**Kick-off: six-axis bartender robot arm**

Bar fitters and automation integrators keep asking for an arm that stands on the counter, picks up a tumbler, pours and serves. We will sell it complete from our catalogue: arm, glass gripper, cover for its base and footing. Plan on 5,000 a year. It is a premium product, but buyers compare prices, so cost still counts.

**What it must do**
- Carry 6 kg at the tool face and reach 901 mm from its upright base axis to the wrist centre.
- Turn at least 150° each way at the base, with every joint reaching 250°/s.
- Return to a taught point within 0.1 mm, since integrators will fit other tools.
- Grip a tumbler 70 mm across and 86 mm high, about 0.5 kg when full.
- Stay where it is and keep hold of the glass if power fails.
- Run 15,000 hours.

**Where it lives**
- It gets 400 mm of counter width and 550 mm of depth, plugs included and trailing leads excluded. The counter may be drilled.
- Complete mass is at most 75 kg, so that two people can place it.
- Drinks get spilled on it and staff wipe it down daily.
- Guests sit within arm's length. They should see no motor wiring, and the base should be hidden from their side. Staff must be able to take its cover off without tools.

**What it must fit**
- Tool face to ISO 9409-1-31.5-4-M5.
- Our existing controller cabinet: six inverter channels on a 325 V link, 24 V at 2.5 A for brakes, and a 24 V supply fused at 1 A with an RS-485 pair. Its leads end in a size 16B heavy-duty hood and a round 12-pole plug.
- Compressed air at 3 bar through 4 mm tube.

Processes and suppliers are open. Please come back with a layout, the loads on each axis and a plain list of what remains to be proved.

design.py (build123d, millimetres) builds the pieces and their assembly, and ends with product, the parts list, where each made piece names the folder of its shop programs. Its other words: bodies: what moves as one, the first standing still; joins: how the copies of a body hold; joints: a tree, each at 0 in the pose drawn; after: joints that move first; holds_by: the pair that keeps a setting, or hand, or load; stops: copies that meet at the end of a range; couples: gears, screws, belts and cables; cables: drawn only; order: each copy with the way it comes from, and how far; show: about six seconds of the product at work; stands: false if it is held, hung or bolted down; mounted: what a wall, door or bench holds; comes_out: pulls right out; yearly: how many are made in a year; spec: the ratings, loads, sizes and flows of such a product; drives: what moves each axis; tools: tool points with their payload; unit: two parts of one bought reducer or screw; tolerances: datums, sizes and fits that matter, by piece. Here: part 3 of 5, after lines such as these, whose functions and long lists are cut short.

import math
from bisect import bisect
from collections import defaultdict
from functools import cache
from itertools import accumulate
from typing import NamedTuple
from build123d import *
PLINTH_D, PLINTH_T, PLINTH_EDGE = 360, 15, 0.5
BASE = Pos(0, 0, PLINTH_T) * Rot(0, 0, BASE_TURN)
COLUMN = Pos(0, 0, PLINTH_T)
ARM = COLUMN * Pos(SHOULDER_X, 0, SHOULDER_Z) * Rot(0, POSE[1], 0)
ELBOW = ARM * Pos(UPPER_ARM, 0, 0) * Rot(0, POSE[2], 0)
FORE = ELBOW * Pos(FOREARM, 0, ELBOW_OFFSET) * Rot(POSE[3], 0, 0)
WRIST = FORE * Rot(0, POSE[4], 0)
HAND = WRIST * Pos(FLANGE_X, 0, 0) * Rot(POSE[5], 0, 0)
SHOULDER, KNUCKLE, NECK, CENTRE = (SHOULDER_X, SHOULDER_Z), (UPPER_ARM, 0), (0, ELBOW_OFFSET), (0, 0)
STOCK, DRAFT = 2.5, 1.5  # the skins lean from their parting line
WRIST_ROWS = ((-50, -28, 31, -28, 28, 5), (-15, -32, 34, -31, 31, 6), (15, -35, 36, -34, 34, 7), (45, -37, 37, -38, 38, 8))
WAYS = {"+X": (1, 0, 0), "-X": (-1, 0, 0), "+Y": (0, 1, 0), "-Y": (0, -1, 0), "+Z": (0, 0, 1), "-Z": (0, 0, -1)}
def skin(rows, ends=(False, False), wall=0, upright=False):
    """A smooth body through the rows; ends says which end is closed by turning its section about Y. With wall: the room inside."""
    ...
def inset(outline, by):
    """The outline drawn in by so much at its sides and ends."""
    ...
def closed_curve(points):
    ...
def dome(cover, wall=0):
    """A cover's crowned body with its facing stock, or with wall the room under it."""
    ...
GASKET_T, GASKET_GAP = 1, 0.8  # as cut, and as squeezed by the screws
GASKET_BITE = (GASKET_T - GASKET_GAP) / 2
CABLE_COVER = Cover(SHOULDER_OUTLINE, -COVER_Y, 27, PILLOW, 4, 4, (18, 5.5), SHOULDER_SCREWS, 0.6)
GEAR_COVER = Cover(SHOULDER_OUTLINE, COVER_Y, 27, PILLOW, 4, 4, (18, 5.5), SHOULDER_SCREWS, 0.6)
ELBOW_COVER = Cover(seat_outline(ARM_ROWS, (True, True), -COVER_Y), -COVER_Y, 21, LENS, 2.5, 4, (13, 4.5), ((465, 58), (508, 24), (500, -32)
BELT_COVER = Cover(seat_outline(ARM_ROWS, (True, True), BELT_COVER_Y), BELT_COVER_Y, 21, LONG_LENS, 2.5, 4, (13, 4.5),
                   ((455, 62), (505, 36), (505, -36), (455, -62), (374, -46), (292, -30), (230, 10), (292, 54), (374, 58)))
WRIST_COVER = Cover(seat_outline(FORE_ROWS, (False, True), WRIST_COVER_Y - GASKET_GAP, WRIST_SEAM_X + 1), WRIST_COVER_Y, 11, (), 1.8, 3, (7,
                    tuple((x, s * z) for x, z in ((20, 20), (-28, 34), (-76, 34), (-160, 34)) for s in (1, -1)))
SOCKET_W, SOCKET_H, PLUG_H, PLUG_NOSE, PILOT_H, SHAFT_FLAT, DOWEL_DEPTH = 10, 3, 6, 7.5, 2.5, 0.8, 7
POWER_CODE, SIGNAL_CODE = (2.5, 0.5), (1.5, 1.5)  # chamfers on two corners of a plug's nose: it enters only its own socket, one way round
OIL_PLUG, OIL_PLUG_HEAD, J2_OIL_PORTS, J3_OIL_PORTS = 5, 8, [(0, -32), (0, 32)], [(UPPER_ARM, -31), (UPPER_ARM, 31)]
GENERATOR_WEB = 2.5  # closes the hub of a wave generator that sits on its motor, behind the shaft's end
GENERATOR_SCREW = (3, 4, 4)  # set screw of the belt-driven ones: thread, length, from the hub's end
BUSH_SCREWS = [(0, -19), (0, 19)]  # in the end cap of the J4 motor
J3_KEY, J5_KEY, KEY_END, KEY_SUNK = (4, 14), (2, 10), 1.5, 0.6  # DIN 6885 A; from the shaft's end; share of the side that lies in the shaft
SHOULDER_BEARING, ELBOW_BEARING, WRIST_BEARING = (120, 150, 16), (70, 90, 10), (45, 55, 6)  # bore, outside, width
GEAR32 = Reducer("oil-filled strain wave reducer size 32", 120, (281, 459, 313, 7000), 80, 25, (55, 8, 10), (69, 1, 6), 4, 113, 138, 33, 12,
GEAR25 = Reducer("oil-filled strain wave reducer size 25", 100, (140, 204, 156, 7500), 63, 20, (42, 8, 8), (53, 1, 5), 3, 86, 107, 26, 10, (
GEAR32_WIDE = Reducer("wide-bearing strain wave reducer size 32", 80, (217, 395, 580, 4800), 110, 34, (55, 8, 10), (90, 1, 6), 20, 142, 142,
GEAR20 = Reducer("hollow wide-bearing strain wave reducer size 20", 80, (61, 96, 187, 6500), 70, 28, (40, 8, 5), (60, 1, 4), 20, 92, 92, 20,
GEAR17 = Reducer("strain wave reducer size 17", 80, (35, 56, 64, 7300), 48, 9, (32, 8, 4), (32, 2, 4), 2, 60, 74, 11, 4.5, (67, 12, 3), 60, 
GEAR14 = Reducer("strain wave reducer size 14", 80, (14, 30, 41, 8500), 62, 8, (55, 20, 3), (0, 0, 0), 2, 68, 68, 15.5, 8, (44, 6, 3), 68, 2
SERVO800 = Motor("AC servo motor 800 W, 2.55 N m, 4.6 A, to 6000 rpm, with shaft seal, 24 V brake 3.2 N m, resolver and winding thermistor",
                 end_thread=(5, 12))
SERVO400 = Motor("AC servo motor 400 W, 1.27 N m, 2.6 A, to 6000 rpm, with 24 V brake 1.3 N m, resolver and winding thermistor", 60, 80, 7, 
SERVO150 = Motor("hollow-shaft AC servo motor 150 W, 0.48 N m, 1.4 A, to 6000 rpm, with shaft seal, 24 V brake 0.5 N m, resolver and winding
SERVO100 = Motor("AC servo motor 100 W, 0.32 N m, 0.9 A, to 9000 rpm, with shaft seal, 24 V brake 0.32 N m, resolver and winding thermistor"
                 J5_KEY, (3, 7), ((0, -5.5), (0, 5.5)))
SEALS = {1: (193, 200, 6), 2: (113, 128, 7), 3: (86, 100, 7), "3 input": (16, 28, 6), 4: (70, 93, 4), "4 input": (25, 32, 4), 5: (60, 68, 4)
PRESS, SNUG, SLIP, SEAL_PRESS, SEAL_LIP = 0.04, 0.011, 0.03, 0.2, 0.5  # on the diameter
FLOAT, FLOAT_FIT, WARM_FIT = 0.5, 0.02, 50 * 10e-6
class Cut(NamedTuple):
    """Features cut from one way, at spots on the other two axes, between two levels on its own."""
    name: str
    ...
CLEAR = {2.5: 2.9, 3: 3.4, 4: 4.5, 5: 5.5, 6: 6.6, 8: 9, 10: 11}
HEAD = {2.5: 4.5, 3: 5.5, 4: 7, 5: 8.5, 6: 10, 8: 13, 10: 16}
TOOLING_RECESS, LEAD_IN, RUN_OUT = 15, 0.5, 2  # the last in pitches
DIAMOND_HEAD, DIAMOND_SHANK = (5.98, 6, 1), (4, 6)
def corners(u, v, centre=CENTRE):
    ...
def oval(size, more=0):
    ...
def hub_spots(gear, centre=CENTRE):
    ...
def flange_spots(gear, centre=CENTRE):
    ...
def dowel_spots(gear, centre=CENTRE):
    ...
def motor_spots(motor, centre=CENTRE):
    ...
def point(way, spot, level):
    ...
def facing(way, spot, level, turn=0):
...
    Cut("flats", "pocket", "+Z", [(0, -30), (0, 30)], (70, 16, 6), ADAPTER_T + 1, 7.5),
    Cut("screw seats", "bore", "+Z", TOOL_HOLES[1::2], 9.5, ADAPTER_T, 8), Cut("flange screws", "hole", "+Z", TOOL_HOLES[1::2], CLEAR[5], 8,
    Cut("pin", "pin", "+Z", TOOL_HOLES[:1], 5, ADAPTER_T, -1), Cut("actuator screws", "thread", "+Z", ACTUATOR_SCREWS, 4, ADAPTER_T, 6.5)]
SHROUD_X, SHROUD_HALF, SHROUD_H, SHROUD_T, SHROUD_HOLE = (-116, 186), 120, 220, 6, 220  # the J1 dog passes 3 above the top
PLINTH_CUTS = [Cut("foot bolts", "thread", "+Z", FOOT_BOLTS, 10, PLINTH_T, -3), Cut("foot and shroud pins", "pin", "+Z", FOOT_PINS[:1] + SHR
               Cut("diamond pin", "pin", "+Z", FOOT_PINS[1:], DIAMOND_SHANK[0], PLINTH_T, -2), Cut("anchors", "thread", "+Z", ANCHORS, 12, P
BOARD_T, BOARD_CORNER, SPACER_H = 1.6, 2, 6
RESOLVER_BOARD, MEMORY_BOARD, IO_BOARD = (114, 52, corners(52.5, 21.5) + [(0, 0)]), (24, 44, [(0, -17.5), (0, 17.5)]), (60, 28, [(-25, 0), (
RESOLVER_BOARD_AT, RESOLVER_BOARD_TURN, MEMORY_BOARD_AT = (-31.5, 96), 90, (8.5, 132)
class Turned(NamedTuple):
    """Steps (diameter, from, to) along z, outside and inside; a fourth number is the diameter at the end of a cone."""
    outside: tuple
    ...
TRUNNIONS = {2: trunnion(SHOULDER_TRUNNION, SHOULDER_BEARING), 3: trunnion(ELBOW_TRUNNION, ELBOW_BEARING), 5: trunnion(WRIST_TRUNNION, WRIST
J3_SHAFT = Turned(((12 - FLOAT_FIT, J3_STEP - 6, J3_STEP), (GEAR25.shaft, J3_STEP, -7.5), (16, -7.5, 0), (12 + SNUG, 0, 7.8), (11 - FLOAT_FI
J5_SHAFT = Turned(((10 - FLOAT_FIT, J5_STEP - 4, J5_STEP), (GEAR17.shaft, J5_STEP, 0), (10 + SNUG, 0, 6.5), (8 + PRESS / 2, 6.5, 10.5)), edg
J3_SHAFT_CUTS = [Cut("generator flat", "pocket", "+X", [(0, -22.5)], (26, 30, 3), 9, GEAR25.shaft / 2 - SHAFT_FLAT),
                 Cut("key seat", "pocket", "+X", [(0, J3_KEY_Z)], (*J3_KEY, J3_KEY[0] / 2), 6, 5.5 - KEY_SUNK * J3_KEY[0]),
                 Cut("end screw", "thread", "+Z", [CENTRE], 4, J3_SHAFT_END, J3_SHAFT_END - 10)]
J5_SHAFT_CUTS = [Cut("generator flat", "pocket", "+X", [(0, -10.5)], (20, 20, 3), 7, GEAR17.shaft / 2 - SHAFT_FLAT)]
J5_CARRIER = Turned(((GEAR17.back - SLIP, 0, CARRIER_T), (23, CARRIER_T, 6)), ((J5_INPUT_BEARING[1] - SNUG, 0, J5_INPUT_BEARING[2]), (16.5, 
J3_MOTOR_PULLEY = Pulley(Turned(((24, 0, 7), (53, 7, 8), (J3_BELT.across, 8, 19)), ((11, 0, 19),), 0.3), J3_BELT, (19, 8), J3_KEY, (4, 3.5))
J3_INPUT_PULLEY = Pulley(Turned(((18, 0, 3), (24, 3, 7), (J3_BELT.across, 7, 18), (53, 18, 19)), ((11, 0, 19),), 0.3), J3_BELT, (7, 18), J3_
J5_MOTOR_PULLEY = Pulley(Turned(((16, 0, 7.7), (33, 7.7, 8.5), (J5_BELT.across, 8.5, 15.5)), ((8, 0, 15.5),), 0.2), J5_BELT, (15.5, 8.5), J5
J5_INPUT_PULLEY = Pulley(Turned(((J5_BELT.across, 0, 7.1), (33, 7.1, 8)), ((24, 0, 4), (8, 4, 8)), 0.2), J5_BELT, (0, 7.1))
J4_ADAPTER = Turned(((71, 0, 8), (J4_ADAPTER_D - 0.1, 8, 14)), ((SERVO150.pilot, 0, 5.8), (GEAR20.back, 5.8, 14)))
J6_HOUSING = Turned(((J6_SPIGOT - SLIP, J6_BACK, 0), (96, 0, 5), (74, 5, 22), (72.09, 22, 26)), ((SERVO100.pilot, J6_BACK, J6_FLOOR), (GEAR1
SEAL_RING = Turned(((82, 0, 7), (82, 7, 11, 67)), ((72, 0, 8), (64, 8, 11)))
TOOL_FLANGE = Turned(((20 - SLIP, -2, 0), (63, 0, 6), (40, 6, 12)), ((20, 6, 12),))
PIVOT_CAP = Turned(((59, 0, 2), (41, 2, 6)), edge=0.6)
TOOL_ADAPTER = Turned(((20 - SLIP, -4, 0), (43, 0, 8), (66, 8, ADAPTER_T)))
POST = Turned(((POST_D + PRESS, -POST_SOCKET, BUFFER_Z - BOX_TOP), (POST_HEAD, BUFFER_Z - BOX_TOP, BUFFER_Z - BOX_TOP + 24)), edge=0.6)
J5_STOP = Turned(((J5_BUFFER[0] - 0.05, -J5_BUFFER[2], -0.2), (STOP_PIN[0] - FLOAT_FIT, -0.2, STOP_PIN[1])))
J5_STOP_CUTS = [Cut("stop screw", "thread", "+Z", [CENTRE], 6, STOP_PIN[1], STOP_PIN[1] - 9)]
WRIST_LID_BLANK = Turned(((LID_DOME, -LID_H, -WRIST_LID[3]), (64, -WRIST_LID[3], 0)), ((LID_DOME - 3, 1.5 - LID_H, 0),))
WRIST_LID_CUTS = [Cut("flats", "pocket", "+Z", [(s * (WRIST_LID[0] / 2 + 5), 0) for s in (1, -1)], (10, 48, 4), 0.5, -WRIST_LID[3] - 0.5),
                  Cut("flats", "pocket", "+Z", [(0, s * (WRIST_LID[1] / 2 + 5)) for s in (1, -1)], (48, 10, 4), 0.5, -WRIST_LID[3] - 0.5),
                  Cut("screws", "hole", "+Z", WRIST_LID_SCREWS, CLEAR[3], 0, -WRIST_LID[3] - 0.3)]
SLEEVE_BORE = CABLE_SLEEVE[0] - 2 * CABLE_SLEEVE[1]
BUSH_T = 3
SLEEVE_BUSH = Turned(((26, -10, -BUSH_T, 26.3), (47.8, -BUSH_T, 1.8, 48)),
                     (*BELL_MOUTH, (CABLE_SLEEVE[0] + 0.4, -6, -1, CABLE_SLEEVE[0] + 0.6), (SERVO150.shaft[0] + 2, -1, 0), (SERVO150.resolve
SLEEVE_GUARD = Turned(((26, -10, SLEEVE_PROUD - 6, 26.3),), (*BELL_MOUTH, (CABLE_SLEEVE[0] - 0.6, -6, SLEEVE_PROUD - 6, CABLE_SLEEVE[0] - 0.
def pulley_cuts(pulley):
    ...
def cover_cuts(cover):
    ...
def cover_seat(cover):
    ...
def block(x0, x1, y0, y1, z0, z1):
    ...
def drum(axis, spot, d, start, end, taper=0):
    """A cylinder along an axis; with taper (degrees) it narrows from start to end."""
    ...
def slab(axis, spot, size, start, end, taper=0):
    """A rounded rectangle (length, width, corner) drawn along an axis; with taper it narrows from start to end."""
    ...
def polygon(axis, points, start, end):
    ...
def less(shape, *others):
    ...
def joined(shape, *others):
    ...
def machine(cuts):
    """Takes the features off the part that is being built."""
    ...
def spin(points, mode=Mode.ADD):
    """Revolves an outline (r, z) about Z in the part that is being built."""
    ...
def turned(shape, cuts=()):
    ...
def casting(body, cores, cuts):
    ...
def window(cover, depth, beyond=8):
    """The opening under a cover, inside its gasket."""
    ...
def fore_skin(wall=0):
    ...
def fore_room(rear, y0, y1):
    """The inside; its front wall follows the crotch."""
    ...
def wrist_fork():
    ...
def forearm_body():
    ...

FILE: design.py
@cache
def forearm_cores():
    bosses = [drum("Y", p, 2 * m + 4, FORE_SEAM_Y - 11 - m, 60) for m, (_, _, spots) in SIDE_SCREWS.items() for p in spots] + [drum("Y", p, 12, FORE_SEAM_Y - 11, 60) for p in SIDE_PINS]
    room = less(fore_room(FORE_INSIDE + STOCK, SHELF_Y + STOCK, FORE_SEAM_Y + 8), block(-165, -70, -60, J5_MOTOR + 7, -60, 60), block(-284, -162, -32, 31, 38, 60), *bosses)
    belt_room = less(window(WRIST_COVER, 5.5) & block(-150, 60, -70, 0, -60, 60), drum("Y", CENTRE, GEAR17.flange + 2, -40, -70), *(drum("Y", p, 8, -40, -70) for p in WRIST_COVER.spots))
    fork = joined(wrist_fork(), drum("Y", CENTRE, GEAR17.back - 2 * STOCK, -30, -70))
    return [fork, joined(room, slab("Y", J5_MOTOR_AT, (40, 37, 6), -54, -30), belt_room, drum("X", CENTRE, CROTCH_CAP[0] - 8, -90, -60))]


def make_forearm():
    return casting(forearm_body(), forearm_cores(), FORE_CUTS + FORE_JIG_CUTS)


@cache
def forearm_side_body():
    plan = ((FORE_SEAM_X + 0.4, FORE_SEAM_Y - STOCK), (60, FORE_SEAM_Y - STOCK), (60, 70), (FORE_SEAM_X + 1.2, 70))
    return joined(fore_skin() & polygon("Z", plan, -60, 60), drum("Y", GAUGE_LUG, 14, FORE_SEAM_Y - STOCK, LUG_TOP + GAUGE_REACH + 1.5, 2))


@cache
def forearm_side_cores():
    bosses = [drum("Y", p, d + 4, 20, 70) for _, d, spots in SIDE_SCREWS.values() for p in spots] + [drum("Y", p, 12, 20, 70) for p in SIDE_PINS]
    room = less(fore_room(FORE_INSIDE + 1, FORE_SEAM_Y - 8, 70), slab("Y", (COUPLER_X, 0), (28, 50, 4), COUPLER_SEAT, 70), *bosses)
    ducts = [polygon("Y", [(x, s * z) for x, z in DUCT], *DUCT_Y) for s in (1, -1)]
    return [wrist_fork() - drum("Y", CENTRE, BEARING_BOSS[0], BEARING_BOSS[1] - STOCK, 50), joined(room, *ducts, drum("Y", CENTRE, 36, 36, 68))]


def make_forearm_side():
    return casting(forearm_side_body(), forearm_side_cores(), SIDE_CUTS)


@cache
def wrist_body():
    plan = ((WRIST_REAR - 2, -50), (WRIST_FRONT + 2, -50), (WRIST_FRONT + 3.2, 0), (WRIST_FRONT + 2, 50), (WRIST_REAR - 2, 50), (WRIST_REAR - 3.2, 0))
    gear_hub = joined(drum("Y", CENTRE, 78, -28, WRIST_HUBS[0] - STOCK, 2), drum("Y", CENTRE, 78, -28, -12, 38))
    return joined(skin(WRIST_ROWS) & polygon("Z", plan, -50, 50), gear_hub, drum("Y", CENTRE, 58, 10, WRIST_HUBS[1] + STOCK, 3), *(drum("Y", p, 12, 20, LUG_TOP + 1.5, 2) for p in STOP_LUGS))


@cache
def wrist_cores():
    return [joined(slab("X", (3, 0), (47, 46, 14), WRIST_REAR + 9, WRIST_FRONT + 8), drum("X", CENTRE, WRIST_WINDOW, WRIST_REAR - 8, WRIST_REAR + 10))]


def make_wrist_body():
    return casting(wrist_body(), wrist_cores(), WRIST_CUTS)


# ---------------------------------------------------------------- covers, lids and gaskets
@cache
def cover_room(cover):
    return less(dome(cover, cover.wall), *(drum("Y", p, cover.pocket[0] + 2 * cover.wall + 1.5, cover.level(cover.height + 1), cover.level(-5), 2) for p in cover.scallops))


def cover_body(cover):
    return less(dome(cover), *(drum("Y", p, cover.pocket[0], cover_seat(cover), cover.level(cover.height + 1), -2) for p in cover.scallops))


def crowned(cover):
    return casting(cover_body(cover), [cover_room(cover)], cover_cuts(cover))


def make_shoulder_cable_cover():
    return crowned(CABLE_COVER)


def make_shoulder_gear_cover():
    return crowned(GEAR_COVER)


def make_elbow_cover():
    return crowned(ELBOW_COVER)


def make_elbow_belt_cover():
    return crowned(BELT_COVER)


def make_wrist_belt_cover():
    return crowned(WRIST_COVER)


def gasket(cover):
    """Drawn flat; its x and y are the link's x and z."""
    with BuildPart() as part:
        with BuildSketch():
            add(Face(closed_curve(inset(cover.outline, 0.2))))
            add(Face(closed_curve(inset(cover.outline, cover.screw + 2))), mode=Mode.SUBTRACT)
            with Locations(*cover.spots):
                Circle(cover.screw + 0.5)
                Circle(CLEAR[cover.screw] / 2, mode=Mode.SUBTRACT)
        extrude(amount=GASKET_T, dir=(0, 0, 1))
    return part.part


def make_shoulder_gasket():
    return gasket(CABLE_COVER)


def make_elbow_gasket():
    return gasket(ELBOW_COVER)


def make_elbow_belt_gasket():
    return gasket(BELT_COVER)


def make_wrist_belt_gasket():
    return gasket(WRIST_COVER)


def plate(outline, thickness, holes=(), windows=()):
    """A flat piece: outline is a diameter or (length, width, corner); holes are (diameter, spots), windows ((length, width, corner), spots)."""
    with BuildPart() as part:
        with BuildSketch():
            RectangleRounded(*outline) if isinstance(outline, tuple) else Circle(outline / 2)
            for d, spots in holes:
                with Locations(*spots):
                    Circle(d / 2, mode=Mode.SUBTRACT)
            for size, spots in windows:
                with Locations(*spots):
                    RectangleRounded(*size, mode=Mode.SUBTRACT) if len(size) == 3 else SlotOverall(*size, mode=Mode.SUBTRACT)
        extrude(amount=thickness)
    return part.part


def make_base_lid():
    return plate(LID_D, LID_T, [(CLEAR[4], LID_SCREWS), (3, [WEEP_HOLE])])


def make_base_lid_gasket():
    return plate(LID_D, GASKET_T, [(CLEAR[4], LID_SCREWS), (166, [CENTRE])])


def wall_liner(r, height, half_gap, gap_h):
    """Its ends meet at the rear, above the gap."""
    with BuildPart() as part:
        for low, start in ((gap_h, 0), (0, half_gap - 180 + LINER_ARC / 2)):
            with BuildSketch(Plane.XZ.rotated((0, 0, start))):
                with Locations((r, low)):
                    Rectangle(LINER_T, height - low, align=Align.MIN)
            revolve(axis=Axis.Z, revolution_arc=LINER_ARC - 2 * start)
    return part.part

def make_inner_trough_liner():
    return wall_liner(*INNER_LINER)


def make_outer_trough_liner():
    return wall_liner(*OUTER_LINER)


def make_trough_floor_liner():
    r, half_gap = OUTER_LINER[0] - 1, math.radians(OUTER_LINER[2])
    with BuildPart() as part:
        with BuildSketch():
            Circle(r)
            Circle(INNER_LINER[0] + LINER_T + 0.5, mode=Mode.SUBTRACT)
            Polygon((0, 0), (r, -r * math.tan(half_gap)), (r, r * math.tan(half_gap)), align=None, mode=Mode.SUBTRACT)
            with Locations(*DRAINS.spots[:3]):
                Circle(DRAINS.size / 2, mode=Mode.SUBTRACT)
        extrude(amount=LINER_T)
    return part.part


def board_spots(board, at, turn=0):
    return [(at[0] + (v if turn else u), at[1] + (u if turn else v)) for u, v in board[2]]


def on_panel(spots):
    return [(y, z - PANEL_Z) for y, z in spots]


PANEL_CUTS = [Cut("socket screws", "thread", "+Z", on_panel(DATA_SOCKET_SCREWS), 3, PANEL_T, PANEL_T - PANEL_THREAD), Cut("motor socket screws", "thread", "+Z", on_panel(MOTOR_SOCKET_SCREWS), 4, PANEL_T, -2),
              Cut("board screws", "thread", "-Z", on_panel(board_spots(RESOLVER_BOARD, RESOLVER_BOARD_AT, RESOLVER_BOARD_TURN) + board_spots(MEMORY_BOARD, MEMORY_BOARD_AT)), 3, 0, PANEL_THREAD),
              Cut("plate screws", "hole", "+Z", on_panel(PANEL_SCREWS), CLEAR[4], PANEL_T, -2), Cut("air inlet", "thread", "+Z", on_panel([AIR_INLET]), 5, PANEL_T, -2)]
J3_PLATE_CUTS = [Cut("motor screws", "thread", "+Z", motor_spots(SERVO400), 4, J3_PLATE[3], -1.5)]
J5_PLATE_CUTS = [Cut("motor screws", "thread", "+Z", motor_spots(SERVO100), 3, J5_PLATE[3], -1)]


def drilled(blank, cuts):
    with BuildPart() as part:
        add(blank)
        machine(cuts)
    return part.part


def connector_plate_blank():
    return plate((*PANEL, 6), PANEL_T, [(16, on_panel([DATA_SOCKET]))], [(MOTOR_CUT_OUT, on_panel([MOTOR_SOCKET]))])


def make_connector_plate():
    return drilled(connector_plate_blank(), PANEL_CUTS)


def make_connector_gasket():
    return plate((*PANEL, 6), GASKET_T, [(CLEAR[4], on_panel(PANEL_SCREWS))], [((PANEL_WINDOW[0] + 1, PANEL_WINDOW[1] + 3, 6), [CENTRE])])


def make_wrist_lid():
    return turned(WRIST_LID_BLANK, WRIST_LID_CUTS)


def make_wrist_lid_gasket():
    return plate(WRIST_LID[:3], GASKET_T, [(CLEAR[3], WRIST_LID_SCREWS), (WRIST_WINDOW, [CENTRE])])


def motor_plate_blank(size, motor, screws, thread):
    return plate(size[:3], size[3], [(motor.pilot + 0.3, [CENTRE])], [((CLEAR[thread] + 3, CLEAR[thread]), corners(*screws))])


def make_j3_motor_plate():
    return drilled(motor_plate_blank(J3_PLATE, SERVO400, J3_PLATE_SCREWS, 5), J3_PLATE_CUTS)


def make_j5_motor_plate():
    return drilled(motor_plate_blank(J5_PLATE, SERVO100, J5_PLATE_SCREWS, 3), J5_PLATE_CUTS)


def make_air_plate():
    spots = [(x - AIR_PLATE_AT[0], y - AIR_PLATE_AT[1]) for x, y in AIR_PORTS]
    return plate(AIR_PLATE[:3], AIR_PLATE[3], [(9.6, spots[:3]), (CLEAR[5], spots[3:])])


def make_plinth():
    with BuildPart() as part:
        add(plate(PLINTH_D, PLINTH_T))
        chamfer(part.edges().filter_by(GeomType.CIRCLE), PLINTH_EDGE)
        machine(PLINTH_CUTS)
    return part.part


def panel(length):
    with BuildPart() as part:
        Box(length, SHROUD_H - SHROUD_T, SHROUD_T, align=(Align.CENTER, Align.CENTER, Align.MIN))
    return part.part


def make_shroud_side():
    return panel(SHROUD_X[1] - SHROUD_X[0] - SHROUD_T)


def make_shroud_front():
    return panel(2 * SHROUD_HALF)


def make_shroud_top():
    """Open to the rear, so that the shroud pulls off past the column"""
    with BuildPart() as part:
        with BuildSketch():
            with Locations((SHROUD_X[0], 0)):
                Rectangle(SHROUD_X[1] - SHROUD_X[0], 2 * SHROUD_HALF, align=(Align.MIN, Align.CENTER))
            Circle(SHROUD_HOLE / 2, mode=Mode.SUBTRACT)
            Rectangle(SHROUD_HOLE, SHROUD_HOLE, align=(Align.MIN, Align.CENTER), mode=Mode.SUBTRACT)
        extrude(amount=SHROUD_T)
    return part.part


# ---------------------------------------------------------------- shafts, pulleys, rings and tubes
def make_shoulder_trunnion():
    return turned(TRUNNIONS[2])


def make_elbow_trunnion():
    return turned(TRUNNIONS[3])


def make_wrist_trunnion():
    return turned(TRUNNIONS[5])


def make_j3_input_shaft():
    return turned(J3_SHAFT, J3_SHAFT_CUTS)


def make_j5_input_shaft():
    return turned(J5_SHAFT, J5_SHAFT_CUTS)


def toothed(pulley):
    with BuildPart() as part:
        add(turned(pulley.blank))
        machine(pulley_cuts(pulley))
        if pulley.key:
            Box(pulley.keyway_to, pulley.key[0] + SLIP, 100, align=(Align.MIN, Align.CENTER, Align.CENTER), mode=Mode.SUBTRACT)
    return part.part


def make_j3_motor_pulley():
    return toothed(J3_MOTOR_PULLEY)


def make_j3_input_pulley():
    return toothed(J3_INPUT_PULLEY)


def make_j5_motor_pulley():
    return toothed(J5_MOTOR_PULLEY)


def make_j5_input_pulley():
    return toothed(J5_INPUT_PULLEY)


def make_j5_bearing_carrier():
    return turned(J5_CARRIER, CARRIER_CUTS)


def make_j4_adapter():
    return turned(J4_ADAPTER, J4_ADAPTER_CUTS)


def make_j6_housing():
    return turned(J6_HOUSING, J6_HOUSING_CUTS)


def make_seal_ring():
    return turned(SEAL_RING, SEAL_RING_CUTS)


def make_tool_flange():
    return turned(TOOL_FLANGE, FLANGE_CUTS)


def make_pivot_cap():
    return turned(PIVOT_CAP, PIVOT_CAP_CUTS)


def make_gripper_adapter():
    return turned(TOOL_ADAPTER, TOOL_ADAPTER_CUTS)


def make_stop_post():
    return turned(POST)


def make_j5_stop_pin():
    return turned(J5_STOP, J5_STOP_CUTS)


def tie_bar(y):
    """A bar from the wall toward the axis, with a slot for the cable tie."""
    slot = TIE_Z - TIE_BAR[1] / 2
    add(block(-TIE_BAR[0] / 2, TIE_BAR[0] / 2, y, y + TIE_BAR[2], -COIL_BORE / 2 - 0.3, TIE_Z + TIE_BAR[1] / 2))
    add(block(-TIE[0] / 2 - 0.3, TIE[0] / 2 + 0.3, y, y + TIE_BAR[2], slot - TIE[1] - 0.4, slot), mode=Mode.SUBTRACT)


def make_coil_liner():
    """Lines the cable room and the trunnion, which turns round it; its notch covers the edges of the ducts."""
    step_y, bar_y = BEARING_BOSS[1] + WRIST_BEARING[2] + FLOAT, COIL_HEAD + COIL_H / 2
    with BuildPart() as part:
        add([drum("Y", CENTRE, COIL_GRIP, step_y, bar_y), drum("Y", CENTRE, COIL_GRIP, bar_y, CAP_SEAT - 0.2, 1),
             drum("Y", CENTRE, WRIST_TRUNNION[2] - 0.8, step_y, COIL_SPLIT + 0.5, 0.9)])
        add([drum("Y", CENTRE, COIL_BORE - 0.2, bar_y, y, -MOULD_DRAFT) for y in (COIL_SPLIT, CAP_SEAT)], mode=Mode.SUBTRACT)
        add(slab("Y", (-COIL_BORE / 2, 0), (12, 18, 0), CAP_SEAT, bar_y, 3), mode=Mode.SUBTRACT)
        tie_bar(bar_y)
    return part.part


def anchor_bore():
    return drum("Y", CENTRE, COIL_BORE - 0.2, COIL_FOOT - COIL_H / 2 - TIE_BAR[2], COIL_SPLIT, -MOULD_DRAFT)


def make_coil_anchor():
    """A ring in the wrist's bore, with a leg down to its tie bar."""
    bar_y, ring_y = COIL_FOOT - COIL_H / 2 - TIE_BAR[2], COIL_FOOT + 3
    with BuildPart() as part:
        add(drum("Y", CENTRE, COIL_GRIP, ring_y, bar_y, 2) & slab("Y", (TIE_BAR[0] / 3, TIE_Z - 5), (2 * TIE_BAR[0], 10, 0), ring_y, bar_y, 3))
        add([drum("Y", CENTRE, COIL_GRIP, ring_y, ring_y + 2.8), drum("Y", CENTRE, COIL_GRIP - 0.4, ring_y + 2.8, COIL_SPLIT - 0.5, 1)])
        add(anchor_bore(), mode=Mode.SUBTRACT)
        tie_bar(bar_y)
    return part.part


def make_sleeve_bush():
    return turned(SLEEVE_BUSH, [Cut("screws", "hole", "+Z", BUSH_SCREWS, CLEAR[3], 0, -BUSH_T)])


def make_sleeve_guard():
    return turned(SLEEVE_GUARD)


def tube(bore, outside, length):
    with BuildPart() as part:
        with BuildSketch():
            Circle(outside / 2)
            Circle(bore / 2, mode=Mode.SUBTRACT)
        extrude(amount=length)
    return part.part


def guide_body(wall):
    (out, high), (waist, rise) = GUIDE_FLARE, GUIDE_WAIST
    levels = [(0, 0), (waist, 0), *((GUIDE_L - high * (1 - k / 3), out * (k / 3) ** 2) for k in range(4))]
    with BuildPart() as part:
        for z, flare in levels:
            more = wall or rise * (abs(z - waist) / waist - 1)
            with BuildSketch(Plane.XY.offset(z)):
                SlotOverall(GUIDE_BORE[0] + 2 * (flare + more + wall * flare / out), GUIDE_BORE[1] + 2 * more)
        loft(ruled=True)
    return part.part


def guide_tube_blank():
    """Oval, screwed under the column by its ear; its lower end flares along the trough and has a rounded lip."""
    (reach, wide, thick), seat = GUIDE_EAR, GUIDE_TOP - COLUMN_FOOT
    with BuildPart() as part:
        with BuildSketch(Plane.XY.offset(seat)):
            with Locations((0, -reach)):
                Circle(wide / 2)
            Polygon((-wide / 2, -reach), (wide / 2, -reach), (wide / 2 + 1, 0), (-wide / 2 - 1, 0), align=None)
        extrude(amount=thick + 1)
        for y, z, up in ((-GUIDE_BORE[1] / 2 - GUIDE_WALL, seat, -1), (-reach, seat + thick, 1)):
            split(bisect_by=Plane((0, y, z), z_dir=(0, -math.radians(MOULD_DRAFT), up)), keep=Keep.BOTTOM)
        add(guide_body(GUIDE_WALL))
        add(guide_body(0), mode=Mode.SUBTRACT)
        fillet(part.faces().sort_by(Axis.Z)[-1].inner_wires()[0].edges(), GUIDE_WALL / 2)
    return part.part


def make_guide_tube():
    return drilled(guide_tube_blank(), GUIDE_CUTS)


def make_cable_sleeve():
    return tube(SLEEVE_BORE, CABLE_SLEEVE[0], CABLE_SLEEVE[2])


# ---------------------------------------------------------------- gripper
def both_sides(half):
    return [*((u, -v) for u, v in half), *half[::-1]]


def shell_half(end, wall=0):
    """The faceted shell from the seam to its low or high end; with wall, the room in it."""
    way, side = 1 if end > SHELL_SEAM else -1, SHELL_PLAN[-1][1]
    start, by = SHELL_FACETS[way > 0]
    with BuildPart() as part:
        with BuildSketch(Plane.XY.offset(SHELL_SEAM) if way > 0 else Plane((0, 0, SHELL_SEAM), (1, 0, 0), (0, 0, -1))):
            Polygon(*both_sides(SHELL_PLAN), align=None)
            if wall:
                offset(amount=-wall, kind=Kind.INTERSECTION)
        extrude(amount=abs(end - SHELL_SEAM) - wall, taper=SHELL_DRAFT)
        for s in (1, -1):
            split(bisect_by=Plane((0, s * side, start), z_dir=(0, s * abs(end - start), way * by)).offset(-wall), keep=Keep.BOTTOM)
        if wall:
            fillet([e for e in part.edges() if abs(e.center().Z - SHELL_SEAM) > 0.1], wall / 2)
        else:
            chamfer([e for e in part.edges().filter_by(Axis.Y) if abs(e.center().Z - end) < 0.1], 1.5)
    return part.part


def hollow_shell(end, mount, window):
    """Adds a half with its two screw pads, the adapter's hole and the jaws' window to the part that is being built."""
    floor = end - math.copysign(SHELL_WALL / 2, end)
    add(shell_half(end))
    add(less(shell_half(end, SHELL_WALL), *(slab("Z", (mount[0], s * (END_CAPS[1] + 5)), (10, 10, 1), mount[1] - math.copysign(5, end), floor, -MOULD_DRAFT).moved(Pos(0, s * 0.1)) for s in (1, -1))), mode=Mode.SUBTRACT)
    add([drum("X", CENTRE, SHELL_NECK, -1, 8), slab("Z", (SHELL_PLAN[-1][0], 0), (10, JAW_WINDOW[0], 0), SHELL_SEAM, window, 3)], mode=Mode.SUBTRACT)
    add([*mount_hole(mount, 1), *mount_hole(mount, -1)], mode=Mode.SUBTRACT)


def mount_hole(mount, s):
    return [drum("Y", mount, d, s * y, s * 62) for d, y in ((MOUNT_HOLE, MOUNT_SEAT), (CLEAR[2.5], END_CAPS[1] - 0.1))]


def pick_hole():
    return PICK * drum("Y", CENTRE, PICK_D + 0.1, 0, PICK_STEM)


PICK = Pos(*PICK_ROOT) * Rot(0, -PICK_TILT, 0)
PICK_TIP = PICK * Pos(PICK_R, PICK_STEM) * Rot(0, 0, -PICK_BEND) * Pos(-PICK_R, PICK_L) * Rot(-90, 0, 0)


def make_gripper_housing():
    with BuildPart() as part:
        hollow_shell(SHELL_LOW, SHELL_MOUNTS[0], JAW_WINDOW[1])
        add(slab("Z", (3, 0), (10, SHELL_NECK + 0.4, 0), SHELL_SEAM, -1, 1.3), mode=Mode.SUBTRACT)
        add([drum("Z", p, 3.4, SHELL_LOW, SHELL_LOW + 2 * SHELL_WALL) for p in SHELL_DRAINS], mode=Mode.SUBTRACT)
    return part.part


def make_gripper_lid():
    with BuildPart() as part:
        hollow_shell(SHELL_TOP, SHELL_MOUNTS[1], JAW_WINDOW[2])
        add(slab("Z", (PICK_ROOT[0], PICK_ROOT[1] + 4), (5.5, 11, 1), SHELL_TOP - SHELL_WALL + 0.5, PICK_ROOT[2] - 2.6, 3))
        add([pick_hole(), *(drum("Z", p, d, ACTUATOR[2] / 2, SHELL_TOP) for p, d in zip([*GRIPPER_PORTS, SWITCH_LEAD], (11, 11, 3)))], mode=Mode.SUBTRACT)
    return part.part


def finger_plan(by):
    """The finger's outline, drawn in by so much."""
    tip, inside = math.radians(FINGER_TIP), JAW_Y - 13 + by
    end = GLASS_X - by / math.sin(tip)
    with BuildSketch() as plan:
        with Locations((GLASS_X, 0)):
            Circle(FINGER_R - by)
        with Locations((10, inside)):
            Rectangle(80, 26 - 2 * by, align=Align.MIN)
        with Locations((GLASS_X, 0)):
            Circle(PAD_R + PAD_T - 0.1 + by, mode=Mode.SUBTRACT)
        Polygon((0, inside), (end + inside / math.tan(tip), inside), (end + 70 / math.tan(tip), 70), (0, 70), align=None, mode=Mode.INTERSECT)
        fillet(plan.vertices().sort_by(Axis.X)[-2:], 6 - by)
        fillet(plan.vertices().sort_by_distance((68, JAW_Y + 13))[0], 8 + by)
        fillet(plan.vertices().sort_by_distance((GLASS_X - PAD_R, inside))[0], 4.5 - by)
    return plan.face()


def finger_body(wall=0):
    """Drawn level, with draft from its underside, and cut off against the jaw. With wall: the room in it."""
    sections = [Pos(0, 0, FINGER_TOP - FINGER_H + h) * finger_plan(wall + h * math.tan(math.radians(MOULD_DRAFT))) for h in (0, FINGER_H - wall)]
    with BuildPart() as part:
        loft(sections, ruled=True)
        fillet(part.faces().sort_by(Axis.Z)[-1].edges().sort_by(Axis.X)[1:], FINGER_BLEND / 2 if wall else FINGER_BLEND)
        split(bisect_by=Plane(GRIP.inverse() * facing("+X", CENTRE, FINGER_SEAT if wall else JAW_FACE)))
    return part.part


def finger(holes=FINGER_SCREWS):
    ribs = [Pos(GLASS_X, 0) * Rot(0, 0, a) * slab("Z", (FINGER_R - 9, 0), (22, FINGER_RIB, 0), FINGER_TOP, FINGER_TOP - FINGER_H + 3, MOULD_DRAFT) for a in FINGER_RIBS]
    with BuildPart() as part:
        add(finger_body())
        add(less(finger_body(FINGER_WALL), *ribs), mode=Mode.SUBTRACT)
        with Locations(GRIP.inverse()):
            add([block(0, 70, 0, 80, -80, -9), *(drum("X", (JAW_Y + dy, 0), CLEAR[4], JAW_FACE - 1, FINGER_SEAT + 1) for dy in holes)], mode=Mode.SUBTRACT)
    return part.part


def make_left_finger():
    return finger()


def make_right_finger():
    return mirror(finger(), Plane.XZ)


def make_finger_pad():
    with BuildPart() as part:
        with BuildSketch(Plane.XZ):
            with Locations((PAD_R + PAD_T / 2, 0)):
                Rectangle(PAD_T, PAD_H)
        revolve(axis=Axis.Z, revolution_arc=PAD_ARC[1] - PAD_ARC[0])
    return part.part


def make_pick():
    with BuildPart() as part:
        with BuildLine():
            stem = Line((0, 0), (0, PICK_STEM))
            bend = JernArc(stem @ 1, stem % 1, PICK_R, -PICK_BEND)
            Line(bend @ 1, bend @ 1 + (bend % 1) * PICK_L)
        with BuildSketch(Plane.XZ):
            Circle(PICK_D / 2)
        sweep()
    return part.part


# ---------------------------------------------------------------- bought parts
TAIL, LUG_T, LUG_L, LUG_AXIS = 16, 1, 15, 2.2
BARBED_STUD = ((2.6, -TAIL, 4 - TAIL, 3.4), (2.8, 4 - TAIL, -6), (5, -6, 0))


def flatted(d, z0, z1):
    return drum("Z", CENTRE, d, z0, z1) - block(d / 2 - SHAFT_FLAT, d, -d, d, min(z0, z1) - 1, max(z0, z1) + 1)


def race(gear, gap):
    """The vee of the crossed roller bearing, and the flexspline's cup behind it."""
    r, mid, vee = gear.hub / 2 + gap, -(gear.proud + gear.hub_t) / 2, min((gear.nose - gear.hub) / 4, (gear.hub_t - gear.proud) / 3)
    return [(r, mid + vee), (r + vee, mid), (r, mid - vee), (r, -gear.hub_t - 3 * gap), (gear.cup / 2 + gap, -gear.hub_t - 3 * gap)]


@cache
def make_reducer_housing(gear):
    m = gear.flange_screws[2]
    with BuildPart() as part:
        spin([(gear.hub / 2 + 0.05, -gear.proud), *race(gear, 0.05), (gear.cup / 2 + 0.05, -gear.length), (gear.back / 2, -gear.length), (gear.back / 2, -gear.seat),
              (gear.flange / 2, -gear.seat), (gear.flange / 2, -gear.flange_at), (gear.nose / 2, -gear.flange_at), (gear.nose / 2, -gear.proud)])
        add([drum("Z", p, m if gear is GEAR14 else CLEAR[m], -gear.seat, -gear.flange_at) for p in flange_spots(gear)], mode=Mode.SUBTRACT)
        if gear is GEAR17:
            add([drum("Z", p, 3, -gear.length, 8 - gear.length) for p in CARRIER_SCREWS], mode=Mode.SUBTRACT)
    return part.part


@cache
def make_flexspline(gear):
    with BuildPart() as part:
        spin([(gear.hollow / 2, 0), (gear.hub / 2, 0), *race(gear, 0), (gear.cup / 2, 0.5 - gear.length), (gear.cup / 2 - 1, 0.5 - gear.length), (gear.cup / 2 - 1, -gear.hub_t - 0.5), (gear.hollow / 2, -gear.hub_t - 0.5)])
        add([drum("Z", p, gear.hub_screws[2], 0, 0.5 - gear.hub_t) for p in hub_spots(gear)]
            + [drum("Z", p, gear.dowels[2] + FLOAT_FIT, 0, -DOWEL_DEPTH) for p in dowel_spots(gear)], mode=Mode.SUBTRACT)
        if gear.pilot_bearing:
            _, outside, width = gear.pilot_bearing
            add([drum("Z", CENTRE, d, -gear.hub_t - 1, depth - gear.hub_t - 0.5) for d, depth in ((outside - SNUG, width), (outside - 2, width + 1))], mode=Mode.SUBTRACT)
        if gear is GEAR32:
            add([drum("Z", p, OIL_PLUG, 0, -gear.length) for p in J2_OIL_PORTS], mode=Mode.SUBTRACT)
        if gear is GEAR32_WIDE:
            add(drum("Z", CENTRE, gear.shaft + 12, -gear.hub_t - 1, 7 - gear.hub_t), mode=Mode.SUBTRACT)
        if gear is GEAR17:
            add(drum("Z", CENTRE, 6, 0, -2), mode=Mode.SUBTRACT)
        if gear is GEAR20:
            machine([notch("+X", (0, J4_GAUGE[0][0] - J4_OUT), gear.hub / 2)])
            add(drum("Z", CENTRE, SEALS["4 input"][1], -gear.hub_t - 1, SEALS["4 input"][2] - gear.hub_t), mode=Mode.SUBTRACT)
    return part.part


def hub_end(gear):
    return -max(gear.hub_t + 1.5, gear.length - 21)


@cache
def make_wave_generator(gear):
    """Those of J1, J2 and J6 are screwed against the ends of their shafts; those of J3 and J5 have a set screw on the flat.
    That of J4 is pressed on its hollow shaft up to the web, and has a hardened and ground nose, on which the seal in the output hub runs."""
    servo, face = {GEAR32_WIDE: (SERVO800, J1_MOTOR - J1_OUT), GEAR32: (SERVO800, J2_MOTOR - J2_OUT), GEAR20: (SERVO150, J4_MOTOR - J4_OUT), GEAR14: (SERVO100, J6_MOTOR - J6_OUT)}.get(gear, (None, 0))
    shaft_end = face + servo.shaft[1] if servo else 0
    top = shaft_end + GENERATOR_WEB if servo else hub_end(gear)
    with BuildPart() as part:
        add([drum("Z", CENTRE, gear.cup - 2.1, 0.5 - gear.length, -0.75 * gear.length), drum("Z", CENTRE, gear.shaft + 8, 0.5 - gear.length, top)])
        add(flatted(gear.shaft + (-PRESS if gear is GEAR20 else SLIP), -gear.length, shaft_end), mode=Mode.SUBTRACT)
        if gear is GEAR20:
            add(drum("Z", CENTRE, SEALS["4 input"][0], top, SEALS["4 input"][2] - gear.hub_t - 0.5))
            add(drum("Z", CENTRE, gear.hollow, -gear.length, 0), mode=Mode.SUBTRACT)
        elif servo:
            add(drum("Z", CENTRE, CLEAR[servo.end_thread[0]], -gear.length, 0), mode=Mode.SUBTRACT)
        else:
            add(drum("X", (0, top - GENERATOR_SCREW[2]), GENERATOR_SCREW[0], 0, gear.shaft), mode=Mode.SUBTRACT)
    return part.part


def rotor_steps(motor, gap):
    """Shaft, magnets, brake disc and resolver rotor."""
    (d, length), brake, resolver = motor.stator, motor.brake[1], motor.resolver[1]
    end = -length - brake - resolver + (0 if motor.hollow else 3)
    return [drum("Z", CENTRE, across + 2 * gap, z0 + gap, z1 - gap) for across, z0, z1 in
            ((motor.shaft[0], PILOT_H + 0.5, end), (0.55 * d, -12, 8 - length), (0.8 * motor.brake[0], -length - 6, -length - 9), (motor.shaft[0] + 8, -length - brake - 3, -length - brake - 10))]


@cache
def make_stator(motor):
    with BuildPart() as part:
        with BuildSketch():
            Rectangle(motor.square, motor.square)
            Circle(motor.diagonal / 2, mode=Mode.INTERSECT)
            with Locations(*motor_spots(motor)):
                Circle(CLEAR[motor.screws[1]] / 2, mode=Mode.SUBTRACT)
        extrude(amount=-motor.flange_t)
        add([drum("Z", CENTRE, motor.pilot, 0, PILOT_H), drum("Z", CENTRE, motor.stator[0], 0, -motor.stator[1])])
        chamfer(part.edges().sort_by(Axis.Z)[0], (motor.stator[0] - motor.brake[0]) / 4)
        add(rotor_steps(motor, 0.05), mode=Mode.SUBTRACT)
    return part.part

@cache
def make_rotor(motor):
    with BuildPart() as part:
        add([*rotor_steps(motor, 0), flatted(motor.shaft[0], 0, motor.shaft[1])])
        if motor.hollow:
            Cylinder(motor.hollow / 2, 400, mode=Mode.SUBTRACT)
        if motor.key:
            add(slab("X", (0, motor.key_z), (*motor.key, motor.key[0] / 2), -motor.shaft[0], KEY_SUNK * motor.key[0] - motor.shaft[0] / 2), mode=Mode.SUBTRACT)
        if motor.end_thread:
            add(drum("Z", CENTRE, motor.end_thread[0], motor.shaft[1], motor.shaft[1] - motor.end_thread[1]), mode=Mode.SUBTRACT)
    return part.part


def plug_nose(side, code):
    """Square, with two corners cut off as its key."""
    h, (right, left) = side / 2, code
    return polygon("Z", ((-h, -h), (h, -h), (h, h - right), (h - right, h), (left - h, h), (-h, h - left)), 0, SOCKET_H)


def make_motor_plug(code):
    with BuildPart() as part:
        add([slab("Z", CENTRE, (SOCKET_W, SOCKET_W, 1), -PLUG_H, 0), plug_nose(PLUG_NOSE + PRESS, code)])
    return part.part


def motor_can(motor, size, socket, rear_sockets=()):
    with BuildPart() as part:
        with Locations((0, 0, socket[2])):
            Cylinder(size[0] / 2, size[1])
            if not motor.rear_sockets:
                Box(socket[0], SOCKET_W, SOCKET_W, align=(Align.MAX, Align.CENTER, Align.CENTER))
        for spot, code in zip(rear_sockets, (POWER_CODE, SIGNAL_CODE)):
            with Locations((*spot, -motor.length - SOCKET_H)):
                Box(SOCKET_W, SOCKET_W, SOCKET_H, align=(Align.CENTER, Align.CENTER, Align.MIN))
                add(plug_nose(PLUG_NOSE, code), mode=Mode.SUBTRACT)
        add(rotor_steps(motor, 0.05), mode=Mode.SUBTRACT)
    return part.part


@cache
def make_brake(motor):
    return motor_can(motor, motor.brake, motor.power_socket)


@cache
def make_resolver(motor):
    with BuildPart() as part:
        add(motor_can(motor, motor.resolver, motor.resolver_socket, motor.rear_sockets))
        if motor.hollow:
            add([drum("Z", p, 3, -motor.length, 7 - motor.length) for p in BUSH_SCREWS], mode=Mode.SUBTRACT)
    return part.part


@cache
def make_bearing_ring(size, outer):
    bore, outside, width = size
    r, edge, groove = (bore + 0.4 * (outside - bore)) / 2 + 0.04 * outer, (outside if outer else bore) / 2, (outside - bore) / 12
    with BuildPart() as part:
        spin([(edge, 0), (r, 0), (r, width / 2 - groove), (r + groove, width / 2), (r, width / 2 + groove), (r, width), (edge, width)])
    return part.part


@cache
def make_seal(axis):
    """Drawn free. The lip of J1 bears upward on the column; the others close round their shafts."""
    bore, outside, width = SEALS[axis]
    r, rim, lip = bore / 2, (outside + SEAL_PRESS) / 2, (bore - SEAL_LIP) / 2
    with BuildPart() as part:
        spin([(r, 0), (rim, 0), (rim, 3), (r + 1.8, 3), (rim - 0.5, width), (rim - 1.7, width), (r, 3)] if axis == 1 else
             [(rim, 0), (rim, width), (r + 0.8, width), (lip, 1.5), (lip, 0.5), (r + 1, 0.5), (r + 1.8, width - 1.2), (rim - 1.3, width - 1.2), (rim - 1.3, 0)])
    return part.part


def make_belt(belt):
    """The belt's back, from the input pulley at the origin to the motor pulley on -x."""
    with BuildPart() as part:
        with BuildSketch():
            with Locations((-belt.span / 2, 0)):
                SlotCenterToCenter(belt.span, belt.across + 0.7 * belt.pitch)
                SlotCenterToCenter(belt.span, belt.across, mode=Mode.SUBTRACT)
        extrude(amount=belt.width)
    return part.part


@cache
def make_screw(name):
    kind, size = name.rsplit(" ", 1)
    d, length = map(float, size.lstrip("M").split("x"))
    button = min(0.95 * d, 5.25)
    head = {"Screw": [(HEAD.get(d, 0) / 2, 0), (HEAD.get(d, 0) / 2, 0.9 * d), (0.45 * HEAD.get(d, 0), d)], "Button screw": [(button, 0), (button, 0.1 * d), (0.75 * d, 0.38 * d), (0.42 * d, 0.55 * d)],
            "Set screw": [(d / 2, 0)]}[kind]
    with BuildPart() as part:
        spin([(0, -length), (0.38 * d, -length), (d / 2, 0.12 * d - length), (d / 2, 0), *head, (0, head[-1][1])])
        with BuildSketch(Plane.XY.offset(head[-1][1])):
            RegularPolygon({"Screw": 0.4, "Set screw": 0.25}.get(kind, 0.31) * d, 6, major_radius=False)
        extrude(amount=-0.45 * d, mode=Mode.SUBTRACT)
    return part.part


@cache
def make_pin(d, length):
    return turned(Turned(((d, 0, length),)))


def make_diamond_pin():
    """Its head stands on z = 0, bears on two lands only, and has room along x."""
    d, height, land = DIAMOND_HEAD
    with BuildPart() as part:
        with BuildSketch():
            Circle(d / 2)
            Polygon((0.42 * d, 0), *corners(land / 2, d / 2)[:2], (-0.42 * d, 0), *corners(land / 2, d / 2)[2:], align=None, mode=Mode.INTERSECT)
        extrude(amount=height)
        spin([(0, 0), (d, 0), (d / 2 - LEAD_IN, height), (0, height)], Mode.INTERSECT)
        add(turned(Turned(((DIAMOND_SHANK[0] + SNUG, -DIAMOND_SHANK[1], 1),))))
    return part.part


@cache
def make_gauge_cartridge():
    """Drawn with its pin at rest, just clear of the face that it probes."""
    return turned(Turned(((0.6, 0.6 - GAUGE_REACH, 2 - GAUGE_REACH, 3), (3, 2 - GAUGE_REACH, -5), (GAUGE_THREAD, -5, 0), (10, 0, 2), (8, 2, 6))))


def make_oil_plug():
    return turned(Turned(((OIL_PLUG, -6, 0), (OIL_PLUG_HEAD, 0, 4))))


def make_key(side, length):
    with BuildPart() as part:
        with BuildSketch():
            SlotOverall(length, side)
        extrude(amount=side)
    return part.part


def make_stud_buffer(size, stud):
    return turned(Turned(((stud[0], -stud[1], 0), (size[0], 0, size[1])), edge=1))


@cache
def make_air_fitting():
    return turned(Turned(((5, -6, 0), (9, 0, 12), (7, 12, 14), (9.5, 14, 16)), ((2.5, -6, 4), (4, 4, 16)), 0.3))


def make_bulkhead_fitting():
    return turned(Turned((*BARBED_STUD, (9, 0, 12), (7, 12, 14), (9.5, 14, 16)), ((2, -TAIL, 4), (4, 4, 16)), 0.2))


def make_silencer():
    return turned(Turned((*BARBED_STUD, (9, 0, 5)), ((2, -TAIL, 5),), 0.2))


def make_duct_grommet():
    return plate((DUCT_Y[1] - DUCT_Y[0], 12, 2), 40, windows=[((5, 9, 2), [CENTRE])])


def make_seam_sleeve():
    """Drawn oval, as it sits."""
    with BuildPart() as part:
        with BuildSketch():
            SlotOverall(*oval(CABLE_WAY, SEAM_SQUEEZE)[:2])
            SlotOverall(*oval(CABLE_WAY, SEAM_SQUEEZE - GUIDE_WALL)[:2], mode=Mode.SUBTRACT)
        extrude(amount=SEAM_SLEEVE_L)
    return part.part


def make_cable_tie():
    inside = (TIE_BAR[2] + COIL_H, TIE_BAR[1])
    with BuildPart() as part:
        with BuildSketch(Plane.YZ):
            RectangleRounded(inside[0] + 2 * TIE[1], inside[1] + 2 * TIE[1], TIE[1])
            with Locations((0, inside[1] / 2 + 2)):
                Rectangle(3.5, 3.5)
            Rectangle(*inside, mode=Mode.SUBTRACT)
        extrude(amount=TIE[0] / 2, both=True)
    return part.part


def make_earth_lug():
    with BuildPart() as part:
        add([drum("Z", CENTRE, 8, 0, LUG_T), block(-2, 2, 0, 9, 0, LUG_T), drum("Y", (0, LUG_AXIS), 4.2, 7, LUG_L)])
        add([drum("Z", CENTRE, 4.3, 0, LUG_T), drum("Y", (0, LUG_AXIS), 2.6, 9, LUG_L)], mode=Mode.SUBTRACT)
    return part.part


def make_harness_clip(r):
    with BuildPart() as part:
        add([drum("Y", (-r - CLIP_TAB, r), 2 * r - 0.2, -4.5, 4.5), block(-r - CLIP_TAB, 4.5, -4.5, 4.5, 0, CLIP_T)])
        add([drum("Y", (-r - CLIP_TAB, r), 2 * (r - CLIP_T) + 0.2, -5, 5), drum("Z", CENTRE, CLEAR[4], 0, CLIP_T)], mode=Mode.SUBTRACT)
    return part.part


def make_sealing_cap(d, high):
    return turned(Turned(((d + CAP_SQUEEZE, -high, 0),), ((d - 6, 3 - high, 0),)))


@cache
def make_round_socket():
    with BuildPart() as part:
        add(plate((26, 26, 3), 2.5, [(CLEAR[3], corners(10, 10))]))
        spin([(0, -8), (7.5, -8), (7.5, 8), (10, 8), (10, 16), (10.8, 17), (10.8, 31), (9, 34), (0, 34)])
    return part.part


def make_motor_socket():
    """With its two locking levers, and the cabinet's ribbed hood, whose gland points down."""
    with BuildPart() as part:
        add(slab("Z", CENTRE, (42, 93, 6), HOOD_SEAT, HOOD_TOP, 2))
        fillet(part.faces().sort_by(Axis.Z)[-1].edges(), 4)
        add([slab("X", (y, GLAND_Z), (4, 28, 2), s * 19, s * 23) for y in (-12, 0, 12) for s in (1, -1)], mode=Mode.SUBTRACT)
        add([plate(MOTOR_FLANGE, 4, [(CLEAR[4], corners(*MOTOR_HOLES))]), slab("Z", CENTRE, (34, 78, 3), 0, -MOTOR_INSERT), slab("Z", CENTRE, (43, 94, 4), 4, HOOD_SEAT)])
        for y in (-30, 30):
            add([*(drum("X", (y, z), 6, -25, 25) for z in (18, 40)), *(slab("X", (y, HOOD_SEAT), (14, 36, 7), s * 21.5, s * 23.5) for s in (1, -1))])
        add([drum("Y", (0, GLAND_Z), 28, -40, -50), drum("Y", (0, GLAND_Z), 24, -56, -GLAND_END, 15)])
        with BuildSketch(Plane.XZ.offset(50)):
            with Locations((0, GLAND_Z)):
                RegularPolygon(15, 6)
        extrude(amount=6)
    return part.part


def make_data_socket():
    """With the cabinet's angled plug."""
    with BuildPart() as part:
        add(plate((26, 26, 3), 2.5, [(CLEAR[3], corners(10, 10))]))
        spin([(0, -8), (7.5, -8), (7.5, 8), (10.8, 9), (10.8, 26), (9, 27), (9, 44), (10.8, 45), (10.8, 54), (9, 55), (9, DATA_KNEE), (0, DATA_KNEE)])
        with Locations(Pos(0, 0, DATA_KNEE) * Rot(DATA_BEND, 0, 0)):
            Sphere(9.5)
            add(turned(Turned(((14, 0, 18), (12, 18, DATA_TAIL, 9)))))
    return part.part


def make_lead_coupler():
    with BuildPart() as part:
        Box(*COUPLER, align=(Align.CENTER, Align.CENTER, Align.MIN))
        fillet(part.edges().filter_by(Axis.X), 1.5)
        with Locations((0, 0, COUPLER[2])):
            Box(12, 5, 3)
    return part.part


def make_valve_block():
    with BuildPart() as part:
        add(plate((60, 26, 8), 8, [(CLEAR[3], [(-25, 0), (25, 0)])]))
        with Locations(*((x, 0, 8) for x in (-13, 0, 13))):
            Box(11, 26, 20, align=(Align.CENTER, Align.CENTER, Align.MIN))
    return part.part


def make_board(board):
    return plate((*board[:2], BOARD_CORNER), BOARD_T, [(3.2, board[2])])


def make_resolver_board():
    return make_board(RESOLVER_BOARD)


def make_memory_board():
    return make_board(MEMORY_BOARD)


def make_valve_board():
    return make_board(IO_BOARD)


def jaw_shape(y0, y1, gap=0.0):
    front = ADAPTER_T + ACTUATOR[0]
    return [block(front - 9 - gap, front - 4 + gap, y0, y1, -9 - gap, 9 + gap), block(front - 5, JAW_FACE, y0, y1, -6 - gap, 6 + gap)]


def make_gripper_actuator():
    with BuildPart() as part:
        add(slab("X", CENTRE, (*ACTUATOR[1:], 2), ADAPTER_T, ADAPTER_T + ACTUATOR[0]))
        add(block(END_CAPS[0], ADAPTER_T + ACTUATOR[0], -END_CAPS[1], END_CAPS[1], END_CAPS[2], ACTUATOR[2] / 2 - 0.5))
        for s in (-1, 1):
            add(jaw_shape(*sorted((s * (JAW_Y - 12 + JAW_TRAVEL[0]), s * (JAW_Y + 12 + JAW_TRAVEL[1]))), 0.03), mode=Mode.SUBTRACT)
        add([block(ADAPTER_T + 8.5, ADAPTER_T + 15.5, -46, 46, -6, 6), *(block(ADAPTER_T + 15, ADAPTER_T + 17, y, y + 42, -6, 6) for y in (-46, 4)),
             drum("X", CENTRE, 3.04, ADAPTER_T + 4, ADAPTER_T + 19)], mode=Mode.SUBTRACT)
        add([drum("X", p, d, x, 60) for p in ACTUATOR_SCREWS for d, x in ((CLEAR[4], 0), (7.6, ADAPTER_T + 17))], mode=Mode.SUBTRACT)
        add([drum("Z", p, 5, 20, 13) for p in GRIPPER_PORTS] + [drum("Y", p, 2.5, *span) for p in SHELL_MOUNTS for span in ACTUATOR_ENDS], mode=Mode.SUBTRACT)
    return part.part


@cache
def make_gripper_jaw():
    with BuildPart() as part:
        add([*jaw_shape(-12, 12), block(ADAPTER_T + 9, ADAPTER_T + 15, -36, 10, PINION_R, 5.5), block(ADAPTER_T + 9, ADAPTER_T + 17, -10, 10, PINION_R, 5.5)])
        add([drum("X", (y, 0), 4, JAW_FACE, JAW_FACE - 10) for y in FINGER_SCREWS], mode=Mode.SUBTRACT)
    return part.part


def make_gripper_pinion():
    return turned(Turned(((3, 4.1, 8.6), (2 * PINION_R - 0.04, 8.6, 15.4), (3, 15.4, 18.9)), edge=0.2))


def make_bead():
    with BuildPart() as part:
        Sphere(BEAD_D / 2)
        add(drum("Z", CENTRE, PICK_D + 0.05, 0, -BEAD_D), mode=Mode.SUBTRACT)
    return part.part


def make_tumbler():
    with BuildPart() as part:
        Cylinder(GLASS_D / 2, GLASS_H, align=(Align.CENTER, Align.CENTER, Align.MAX))
        fillet(part.edges().sort_by(Axis.Z)[0], 5)
        Cylinder(GLASS_D / 2 - 2.5, GLASS_H - 14, align=(Align.CENTER, Align.CENTER, Align.MAX), mode=Mode.SUBTRACT)
    return part.part


# ---------------------------------------------------------------- where each copy stands, in the order of assembly
# Every screw and plug goes in with sealing thread lock; cheeks, forearm side, pivot cap, J6 housing, reducers, motors and connectors are bedded in flange sealant
PLACES, BODIES, JOINS, ORDER = defaultdict(list), defaultdict(list), [], []
FRAMES = {"base": BASE, "column": COLUMN, "upper arm": ARM, "elbow": ELBOW, "forearm": FORE, "wrist": WRIST, "hand": HAND,
          "J1 rotor": BASE, "J2 rotor": ARM, "J3 rotor": ARM, "J3 input": ARM, "J4 rotor": ELBOW, "J5 rotor": FORE, "J5 input": FORE, "J6 rotor": WRIST,
          "left finger": HAND, "right finger": HAND, "pinion": HAND, "glass": HAND}
GEARS = {"Wide size 32": GEAR32_WIDE, "Size 32": GEAR32, "Size 25": GEAR25, "Size 20": GEAR20, "Size 17": GEAR17, "Size 14": GEAR14}
MOTORS = {"800 W": SERVO800, "400 W": SERVO400, "150 W": SERVO150, "100 W": SERVO100}


def put(piece, body, *places):
    """Copies of a piece on a body, placed in that body's frame."""
    names = [f"{piece}-{len(PLACES[piece]) + k + 1}" for k in range(len(places) or 1)]
    PLACES[piece] += [FRAMES[body] * at for at in places or [Location()]]
    BODIES[body] += names
    return names


def world(body, at):
    return [round(c, 4) for c in (FRAMES[body] * Pos(*at)).position]


def heading(body, way):
    return [round(c, 6) for c in (FRAMES[body] * Pos(*WAYS.get(way, way))).position - FRAMES[body].position]


def step(names, body, way, travel):
    return [{"put": names, "from": heading(body, way), "travel": travel}]


def group(name, first, *steps):
    ORDER.append({"group": name, "steps": [{"put": first}, *sum(steps, [])]})
    return ["@" + name]


def then(*steps):
    ORDER.extend(sum(steps, []))


def fixed(names, to, how):
    JOINS.append([names[0], to[0], how])
    return names


def screws(size, body, way, spots, level, kind="Screw"):
    return step(put(f"{kind} {size}", body, *(facing(way, p, level) for p in spots)), body, way, float(size.split("x")[1]) + 6)


def pins(piece, body, way, spots, level, host):
    names = put(piece, body, *(facing(way, p, level) for p in spots))
    JOINS.extend([name, host[0], "press"] for name in names)
    return step(names, body, way, 20)


def diamond_pin(body, way, spot, level, host, mate):
    """It clocks a piece that a round pin or pilot at mate locates."""
    toward = (facing(way, spot, level).inverse() * Pos(*point(way, mate, level))).position
    return step(fixed(put("Diamond pin", body, facing(way, spot, level, math.degrees(math.atan2(toward.Y, toward.X)))), host, "press"), body, way, 20)


def motor(size, body, rotor, at):
    return put(f"{size} stator", body, at) + put(f"{size} brake", body, at) + put(f"{size} resolver", body, at) + put(f"{size} rotor", rotor, at)


def plugs(body, at, way, host):
    """The two angled plugs on the end cap of a wrist motor."""
    power, signal = (at * Pos(*spot, -SERVO100.length - SOCKET_H) for spot in SERVO100.rear_sockets)
    names = put("Motor plug", body, power) + put("Signal plug", body, signal)
    JOINS.extend([name, host, "press"] for name in names)
    return step(names, body, way, 6)


def reducer(size, body, at, output, output_at, shaft, turn=0):
    return put(f"{size} circular spline", body, at) + put(f"{size} flexspline", output, output_at) + put(f"{size} wave generator", shaft, at * Rot(0, 0, turn))


def drive_unit(name, parts, generator, rotor, way, face):
    """An 800 W motor with its wave generator screwed on; both pass the motor's pilot bore."""
    return group(name, parts, step([generator], rotor, way, 30), screws("M5x12", rotor, way, [CENTRE], face + SERVO800.shaft[1] + GENERATOR_WEB))


def generator_screw(gear, body, at):
    m, length, back = GENERATOR_SCREW
    place = at * facing("+X", (0, hub_end(gear) - back), gear.shaft / 2 - SHAFT_FLAT + length)
    return step(put(f"Set screw M{m}x{length}", body, place), body, tuple(Plane(place).z_dir), 12)


def bearing(name, outer, inner, at, host):
    """Placed in the frame of the body that holds the outer ring."""
    return fixed(put(f"Bearing {name} outer ring", outer, at), host, "press") + put(f"Bearing {name} inner ring", inner, FRAMES[inner].inverse() * FRAMES[outer] * at)


def seal(axis, body, way, spot, level, host, side=None):
    return step(fixed(put(f"J{axis} seal", body, facing(way, spot, level)), host, "press"), body, side or way, 60)


def close(cover, piece, sheet, body):
    way = "+Y" if cover.side > 0 else "-Y"
    then(step(put(sheet, body, facing("-Y", CENTRE, max(cover.y, cover.level(0)) + GASKET_BITE)), body, way, 30), step(put(piece, body), body, way, 40),
         screws(f"M{cover.screw}x{4 * cover.screw - 4}", body, way, cover.spots, cover_seat(cover), "Button screw"))


def earth(body, way, spot, level, travel, turn=0, kind="Screw"):
    up = 1 if way[0] == "+" else -1
    return step(put("Earth lug", body, facing(way, spot, level, turn)), body, way, travel) + screws("M4x6", body, way, [spot], level + up * LUG_T, kind)
